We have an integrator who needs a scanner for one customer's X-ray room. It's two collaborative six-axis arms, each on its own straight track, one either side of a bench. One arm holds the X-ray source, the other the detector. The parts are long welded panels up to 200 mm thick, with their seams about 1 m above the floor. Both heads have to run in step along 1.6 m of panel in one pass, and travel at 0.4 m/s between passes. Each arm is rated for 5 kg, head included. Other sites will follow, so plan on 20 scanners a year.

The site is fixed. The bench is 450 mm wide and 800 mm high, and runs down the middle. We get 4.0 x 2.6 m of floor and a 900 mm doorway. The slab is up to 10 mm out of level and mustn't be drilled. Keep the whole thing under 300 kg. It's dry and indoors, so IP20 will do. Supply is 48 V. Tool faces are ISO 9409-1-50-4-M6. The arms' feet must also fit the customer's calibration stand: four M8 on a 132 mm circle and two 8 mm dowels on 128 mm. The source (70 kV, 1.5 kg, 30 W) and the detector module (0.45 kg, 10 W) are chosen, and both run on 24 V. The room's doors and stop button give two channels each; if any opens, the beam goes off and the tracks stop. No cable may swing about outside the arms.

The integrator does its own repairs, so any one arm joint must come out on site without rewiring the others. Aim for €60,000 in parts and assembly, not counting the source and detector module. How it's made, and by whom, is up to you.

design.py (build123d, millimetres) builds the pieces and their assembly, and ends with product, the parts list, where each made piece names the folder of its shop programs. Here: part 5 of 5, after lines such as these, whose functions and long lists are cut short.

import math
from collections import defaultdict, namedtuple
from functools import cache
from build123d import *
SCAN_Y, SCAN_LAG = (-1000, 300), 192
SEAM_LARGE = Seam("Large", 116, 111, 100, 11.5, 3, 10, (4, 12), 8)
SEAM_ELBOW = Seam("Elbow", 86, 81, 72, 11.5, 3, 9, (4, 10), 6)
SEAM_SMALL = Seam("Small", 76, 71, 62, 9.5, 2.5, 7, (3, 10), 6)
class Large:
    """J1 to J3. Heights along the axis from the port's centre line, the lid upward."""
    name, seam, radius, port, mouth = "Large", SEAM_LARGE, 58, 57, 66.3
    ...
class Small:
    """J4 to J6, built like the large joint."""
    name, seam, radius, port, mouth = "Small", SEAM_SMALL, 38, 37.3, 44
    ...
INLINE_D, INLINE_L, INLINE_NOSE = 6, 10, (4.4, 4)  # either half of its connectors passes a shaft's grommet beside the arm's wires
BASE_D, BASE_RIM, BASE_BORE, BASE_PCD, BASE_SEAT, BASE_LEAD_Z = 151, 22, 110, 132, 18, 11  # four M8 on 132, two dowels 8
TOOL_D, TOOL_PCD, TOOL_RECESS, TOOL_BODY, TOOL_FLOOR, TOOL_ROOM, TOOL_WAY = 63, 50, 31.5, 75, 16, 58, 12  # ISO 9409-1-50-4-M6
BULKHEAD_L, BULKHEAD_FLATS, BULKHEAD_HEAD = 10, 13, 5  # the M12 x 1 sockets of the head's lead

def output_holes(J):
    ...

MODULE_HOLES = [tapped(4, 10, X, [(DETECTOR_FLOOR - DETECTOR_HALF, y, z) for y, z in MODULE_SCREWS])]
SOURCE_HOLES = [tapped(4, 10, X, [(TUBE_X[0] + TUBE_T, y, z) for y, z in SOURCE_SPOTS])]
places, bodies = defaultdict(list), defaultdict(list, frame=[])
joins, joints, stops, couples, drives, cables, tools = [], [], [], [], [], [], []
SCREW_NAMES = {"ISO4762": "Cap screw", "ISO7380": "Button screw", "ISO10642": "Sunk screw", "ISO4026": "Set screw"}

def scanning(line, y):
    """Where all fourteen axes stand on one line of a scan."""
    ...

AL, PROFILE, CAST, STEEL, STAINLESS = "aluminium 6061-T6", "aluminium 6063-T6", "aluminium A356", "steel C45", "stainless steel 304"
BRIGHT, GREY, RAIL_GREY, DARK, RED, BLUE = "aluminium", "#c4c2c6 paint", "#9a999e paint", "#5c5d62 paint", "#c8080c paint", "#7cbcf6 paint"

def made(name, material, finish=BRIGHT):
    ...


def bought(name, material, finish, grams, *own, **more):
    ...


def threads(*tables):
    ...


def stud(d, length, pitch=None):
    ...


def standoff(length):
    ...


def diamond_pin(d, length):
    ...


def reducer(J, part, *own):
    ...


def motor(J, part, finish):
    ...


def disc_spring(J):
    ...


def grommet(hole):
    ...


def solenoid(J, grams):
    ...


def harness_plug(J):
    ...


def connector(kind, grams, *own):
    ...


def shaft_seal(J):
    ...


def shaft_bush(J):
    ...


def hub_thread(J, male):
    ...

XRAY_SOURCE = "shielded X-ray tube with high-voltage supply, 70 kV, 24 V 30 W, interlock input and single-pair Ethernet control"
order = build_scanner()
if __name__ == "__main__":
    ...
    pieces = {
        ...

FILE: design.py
        "Harness clip": bought(f"nylon clip for a round connector {INLINE_D}, to push over an M3 standoff", "plastic", "white plastic", 0.3, flexible=True),
        "Harness socket": connector("in-line socket", 1),
        "Harness plug": connector("in-line plug", 1),
        "Large housing": made("Large housing", CAST, GREY),
        "Wrist 1 housing": made("Wrist 1 housing", CAST, GREY),
        "Wrist 2 housing": made("Wrist 2 housing", CAST, GREY),
        "Wrist 3 housing": made("Wrist 3 housing", CAST, GREY),
        "Elbow": made("Elbow", CAST, GREY),
        "Upper arm tube": made("Upper arm tube", AL),
        "Upper arm ring": made("Upper arm ring", AL),
        "Forearm tube": made("Forearm tube", AL),
        "Forearm elbow ring": made("Forearm elbow ring", AL),
        "Forearm wrist ring": made("Forearm wrist ring", AL),
        "Large slide ring": bought(f"PTFE guide strip {SEAM_LARGE.width - 0.2:g} x 1, round {SEAM_LARGE.band}", "PTFE", "#b4b4b4 plastic", 9, flexible=True),
        "Large flat ring": made("Large flat ring", "rubber NBR", "#3a3a3a rubber"),
        "Elbow slide ring": bought(f"PTFE guide strip {SEAM_ELBOW.width - 0.2:g} x 1, round {SEAM_ELBOW.band}", "PTFE", "#b4b4b4 plastic", 6, flexible=True),
        "Elbow flat ring": made("Elbow flat ring", "rubber NBR", "#3a3a3a rubber"),
        "Small slide ring": bought(f"PTFE guide strip {SEAM_SMALL.width - 0.2:g} x 1, round {SEAM_SMALL.band}", "PTFE", "#b4b4b4 plastic", 4, flexible=True),
        "Small flat ring": made("Small flat ring", "rubber NBR", "#3a3a3a rubber"),
        "Bearing 6805 inner": {"bought": "BEARING 6805"},
        "Bearing 6805 outer": {"bought": "BEARING 6805"},
        "Bearing 6803 inner": {"bought": "BEARING 6803"},
        "Bearing 6803 outer": {"bought": "BEARING 6803"},
        "Tool flange": made("Tool flange", AL),
        "Tool board": made("Tool board", "FR4", "green plastic"),
        "Tool plug": bought("keyed plug and socket, 4 poles, 5 A", "plastic", "white plastic", 1),
        "Tool bus plug": harness_plug(Small),
        "Tool socket": bought("M8 socket, 8 poles", "brass", "nickel", 6, stud(8, 9)),
        "Flange socket": connector("rear-mounted panel socket M12", 4, stud(TOOL_WAY, BULKHEAD_L)),
        "Head adapter": made("Head adapter", AL),
        "Head grommet": grommet(TOOL_WAY),
        "Detector inlet": connector("front-mounted panel socket M12", 4, stud(TOOL_WAY, BULKHEAD_L)),
        "Detector mount": made("Detector mount", AL),
        "Detector web": made("Detector web", AL),
        "Detector strip": made("Detector strip", AL),
        "Detector shell": made("Detector shell", AL, RED),
        "Detector front": made("Detector front", AL, RED),
        "Detector window": bought("carbon fibre X-ray window 67 x 30 x 0.5", "plastic", "#7d7d82 plastic", 2),
        "Socket plate": made("Socket plate", AL),
        "Detector socket": bought("M12 data socket with cap", "brass", "#1c5fa6 plastic", 18, stud(12, 19)),
        "Detector module": bought("photon-counting X-ray detector with readout board, 24 V 10 W, single-pair Ethernet", "aluminium", "aluminium", 450, *threads(MODULE_HOLES)),
        "Tube top": made("Tube top", AL),
        "Tube front wall": made("Tube front wall", AL),
        "Tube back wall": made("Tube back wall", AL),
        "Tube side": made("Tube side", AL),
        "Tube grille": made("Tube grille", "aluminium 5052-H32", DARK),
        "Tube cap": made("Tube cap", AL, RED),
        "Collimator": made("Collimator", "brass C360", RED),
        "Tube fan": bought("fan 60 x 15, 24 V 1.5 W", "plastic", "black plastic", 35),
        "X-ray source": bought(XRAY_SOURCE, "brass", "brass", 1500, *threads(SOURCE_HOLES)),
        "Source terminal block": bought(XRAY_SOURCE, "plastic", "green plastic", 2),
        "Warning lamp": bought("panel lamp M8, LED 24 V", "plastic", "#501008 plastic", 2, stud(8, 10)),
        "Lamp plug": bought("keyed lamp plug, 2 poles, 1 A", "plastic", "white plastic", 0.5),
        "Large stator": motor(Large, "stator", "copper"),
        "Large rotor": motor(Large, "rotor", "blackened steel"),
        "Large motor shaft": made("Large motor shaft", STEEL, "steel") | hub_thread(Large, True),
        "Large end shield": made("Large end shield", AL),
        "Large reducer case": reducer(Large, "case"),
        "Large reducer output": reducer(Large, "output", *threads(output_holes(Large))),
        "Large wave generator": reducer(Large, "generator"),
        "Large output flange": made("Large output flange", AL),
        "Large hollow shaft": made("Large hollow shaft", STAINLESS, "stainless steel"),
        "Large shaft seal": shaft_seal(Large),
        "Large shaft bush": shaft_bush(Large),
        "Large friction ring": made("Large friction ring", "phosphor bronze", "bronze"),
        "Large brake star": made("Large brake star", STEEL, "blackened steel"),
        "Large disc spring": disc_spring(Large),
        "Large shaft grommet": grommet(Large.hollow[1]),
        "Large encoder hub": made("Large encoder hub", STEEL, "steel") | hub_thread(Large, False),
        "Large code disc": bought(f"optical code disc {Large.disc_d}", "stainless steel", "chrome", 3),
        "Large solenoid": solenoid(Large, Large.grams["solenoid"]),
        "Large brake pin": solenoid(Large, Large.grams["pin"]),
        "Large drive board": made("Large drive board", "FR4", "green plastic"),
        "Large shaft plug": harness_plug(Large),
        "Large port plug": harness_plug(Large),
        "Large wrist plug": harness_plug(Small),
        "Large motor plug": bought("keyed plug and socket, 3 poles, 20 A", "plastic", "white plastic", 1),
        "Large brake plug": bought("keyed plug and socket, 2 poles, 1 A", "plastic", "white plastic", 0.5),
        "Large optical reader": bought("reflective optical encoder reader, 3.3 V", "plastic", "black plastic", 0.3),
        "Large magnetic reader": bought("absolute magnetic encoder reader, 3.3 V", "plastic", "black plastic", 0.2),
        "Large cable retainer": made("Large cable retainer", AL),
        "Large magnet ring": bought(f"absolute encoder magnet ring {Large.magnet_d}", "steel", "blackened steel", 6),
        "Large lid gasket": made("Large lid gasket", "foam", "#6aa6dc rubber"),
        "Large lid": made("Large lid", "PA12", BLUE),
        "Small stator": motor(Small, "stator", "copper"),
        "Small rotor": motor(Small, "rotor", "blackened steel"),
        "Small motor shaft": made("Small motor shaft", STEEL, "steel") | hub_thread(Small, True),
        "Small end shield": made("Small end shield", AL),
        "Small reducer case": reducer(Small, "case"),
        "Small reducer output": reducer(Small, "output", *threads(output_holes(Small))),
        "Small wave generator": reducer(Small, "generator"),
        "Small output flange": made("Small output flange", AL),

        "Small hollow shaft": made("Small hollow shaft", STAINLESS, "stainless steel"),
        "Small shaft seal": shaft_seal(Small),
        "Small shaft bush": shaft_bush(Small),
        "Small friction ring": made("Small friction ring", "phosphor bronze", "bronze"),
        "Small brake star": made("Small brake star", STEEL, "blackened steel"),
        "Small disc spring": disc_spring(Small),
        "Small shaft grommet": grommet(Small.hollow[1]),
        "Small encoder hub": made("Small encoder hub", STEEL, "steel") | hub_thread(Small, False),
        "Small code disc": bought(f"optical code disc {Small.disc_d}", "stainless steel", "chrome", 3),
        "Small solenoid": solenoid(Small, Small.grams["solenoid"]),
        "Small brake pin": solenoid(Small, Small.grams["pin"]),
        "Small drive board": made("Small drive board", "FR4", "green plastic"),
        "Small shaft plug": harness_plug(Small),
        "Small port plug": harness_plug(Small),
        "Small motor plug": bought("keyed plug and socket, 3 poles, 7 A", "plastic", "white plastic", 0.5),
        "Small brake plug": bought("keyed plug and socket, 2 poles, 1 A", "plastic", "white plastic", 0.5),
        "Small optical reader": bought("reflective optical encoder reader, 3.3 V", "plastic", "black plastic", 0.3),
        "Small magnetic reader": bought("absolute magnetic encoder reader, 3.3 V", "plastic", "black plastic", 0.2),
        "Small cable retainer": made("Small cable retainer", AL),
        "Small magnet ring": bought(f"absolute encoder magnet ring {Small.magnet_d}", "steel", "blackened steel", 6),
        "Small lid gasket": made("Small lid gasket", "foam", "#6aa6dc rubber"),
        "Small lid": made("Small lid", "PA12", BLUE),
        "Dowel 3x8": {"bought": "ISO2338 3x8"},
        "Dowel 6x12": {"bought": "ISO2338 6x12"},
        "Dowel 6x16": {"bought": "ISO2338 6x16"},
        "Dowel 8x16": {"bought": "ISO2338 8x16"},
        "Diamond pin 3x8": diamond_pin(3, 8),
        "Diamond pin 4x10": diamond_pin(4, 10),
        "Diamond pin 6x12": diamond_pin(6, 12),
        "Diamond pin 6x28": diamond_pin(6, 28),
        "Diamond pin 8x16": diamond_pin(8, 16),
        "Standoff M3x6": standoff(6),
        "Standoff M3x10": standoff(10),
        "Standoff M3x12": standoff(12),
        "Standoff M3x16": standoff(16),
        "Standoff M3x18": standoff(18),
        "Standoff M3x24": standoff(24),
        **{name: {"bought": f"{standard} {name.split()[-1]}"} for standard, kind in SCREW_NAMES.items() for name in places if name.startswith(kind)},
    }
    product = {
        "name": "Twin-cobot X-ray scanner on linear tracks",
        "yearly": 20,
        # Every screw is set with thread locker; "glue" is epoxy in the arm tubes and a retaining compound in round seats.
        "pieces": pieces, "bodies": bodies, "joins": joins, "joints": joints, "stops": stops, "couples": couples, "drives": drives, "tools": tools,
        # Drives: each arm takes 48 V (30 A, 60 A peak), earth, the RS-485 bus and the run line (48 V, 2 A) from its control box through the base lead.
        # Red (+48 V), black (0 V) and white (bus pair and run line) go from drive board to drive board: 4 mm2 as far as J3, and 1 mm2 behind that board's 15 A fuse.
        # Each board makes its own 3.3 V, drives its motor (black lead; 16 A or 4 A peak, measured both ways) and carries both encoder readers.
        # Its gate drivers and its brake solenoid (yellow lead; 250 or 125 mA to pull in, pulsed down to a third to hold) are fed by the run line alone.
        # The tool board makes 24 V, 2 A for the tool socket (grey lead). Each track motor takes 48 V, 25 A peak, both safe-torque-off channels, brake and encoder lines
        # at its connector, which also passes on the three 24 V track switches (black leads).
        # Heads: the riser's heavy connector brings earth to the riser's earth screw (green and yellow wire), 24 V to its fan (red and black wires), and the head's own rail, 24 V 2 A.
        # The head's harness has no jacket: like the arm's wires it is loose, fine-stranded cores, 0.25 mm2 in PTFE. They are 24 V (brown), 0 V (dark blue), earth, one twisted pair
        # for Ethernet from the data panel (blue), and on B the enable loop (violet). A whole turn of a wrist shears a core's skin 3.7 % (the arm's wires: 8 %) and takes up 1 mm of its loop.
        # The harness has a plug in the riser, under each lid and in the tool flange, so each joint comes off, and each length is renewed, alone. From the flange a sleeved lead
        # that never moves (grey) is plugged into the head. The source lights its lamp (orange and black wires) while it emits, and feeds its fan (red and black wires).
        # The detector's two sockets and the column's capped one (blue leads) are for service, and carry data only.
        # Stops: each of the room's doors and the stop button open two channels, which reach B's riser on poles and leads of their own (yellow). The safety relay there tests them
        # for cross faults. If either opens, it opens the source's enable loop and 0.1 s later cuts its 24 V, each by two contacts in series, so no one short in the arm keeps the beam on.
        # It is reset (grey lead) only if the source has reported the open loop and then fallen silent.
        # The same two channels, in the cabinet's relay, ramp both tracks down, switch their torque off and open their 48 V rails, and the brakes fall in. The doors stay locked until
        # the tracks stand, and open from inside at any time; the tracks start again only after the room's search button, shut doors and a reset from outside. With a door open
        # an arm moves only while its enabling switch is held, at 250 mm/s at most. The stop button ramps the arms down too; after 0.5 s the cabinet's relay opens their run lines
        # and rails, the bridges lose their gate supply, and every brake falls in
        "cables": cables,
        "order": order,
        "show": [
            {"move": scanning("low", SCAN_Y[0]), "seconds": 2.4},
            {"move": scanning("low", SCAN_Y[1]), "seconds": 2.6, "steady": True},
            {"move": scanning("high", SCAN_Y[1]), "seconds": 0.5},
            {"move": scanning("slanted", SCAN_Y[1]), "seconds": 0.8},
            {"move": dict.fromkeys(scanning("low", 0), 0), "seconds": 0.8}],
        # The mass is an estimate: two arms of 20.6 kg, two tracks with carriages of 100 kg, and the heads.
        "spec": {"grams": 245000, "volts": 48, "ip": 20, "mates": [["Tool flange-1", f"PCD {TOOL_PCD}"], ["Arm base-1", f"PCD {BASE_PCD}"]]},
    }
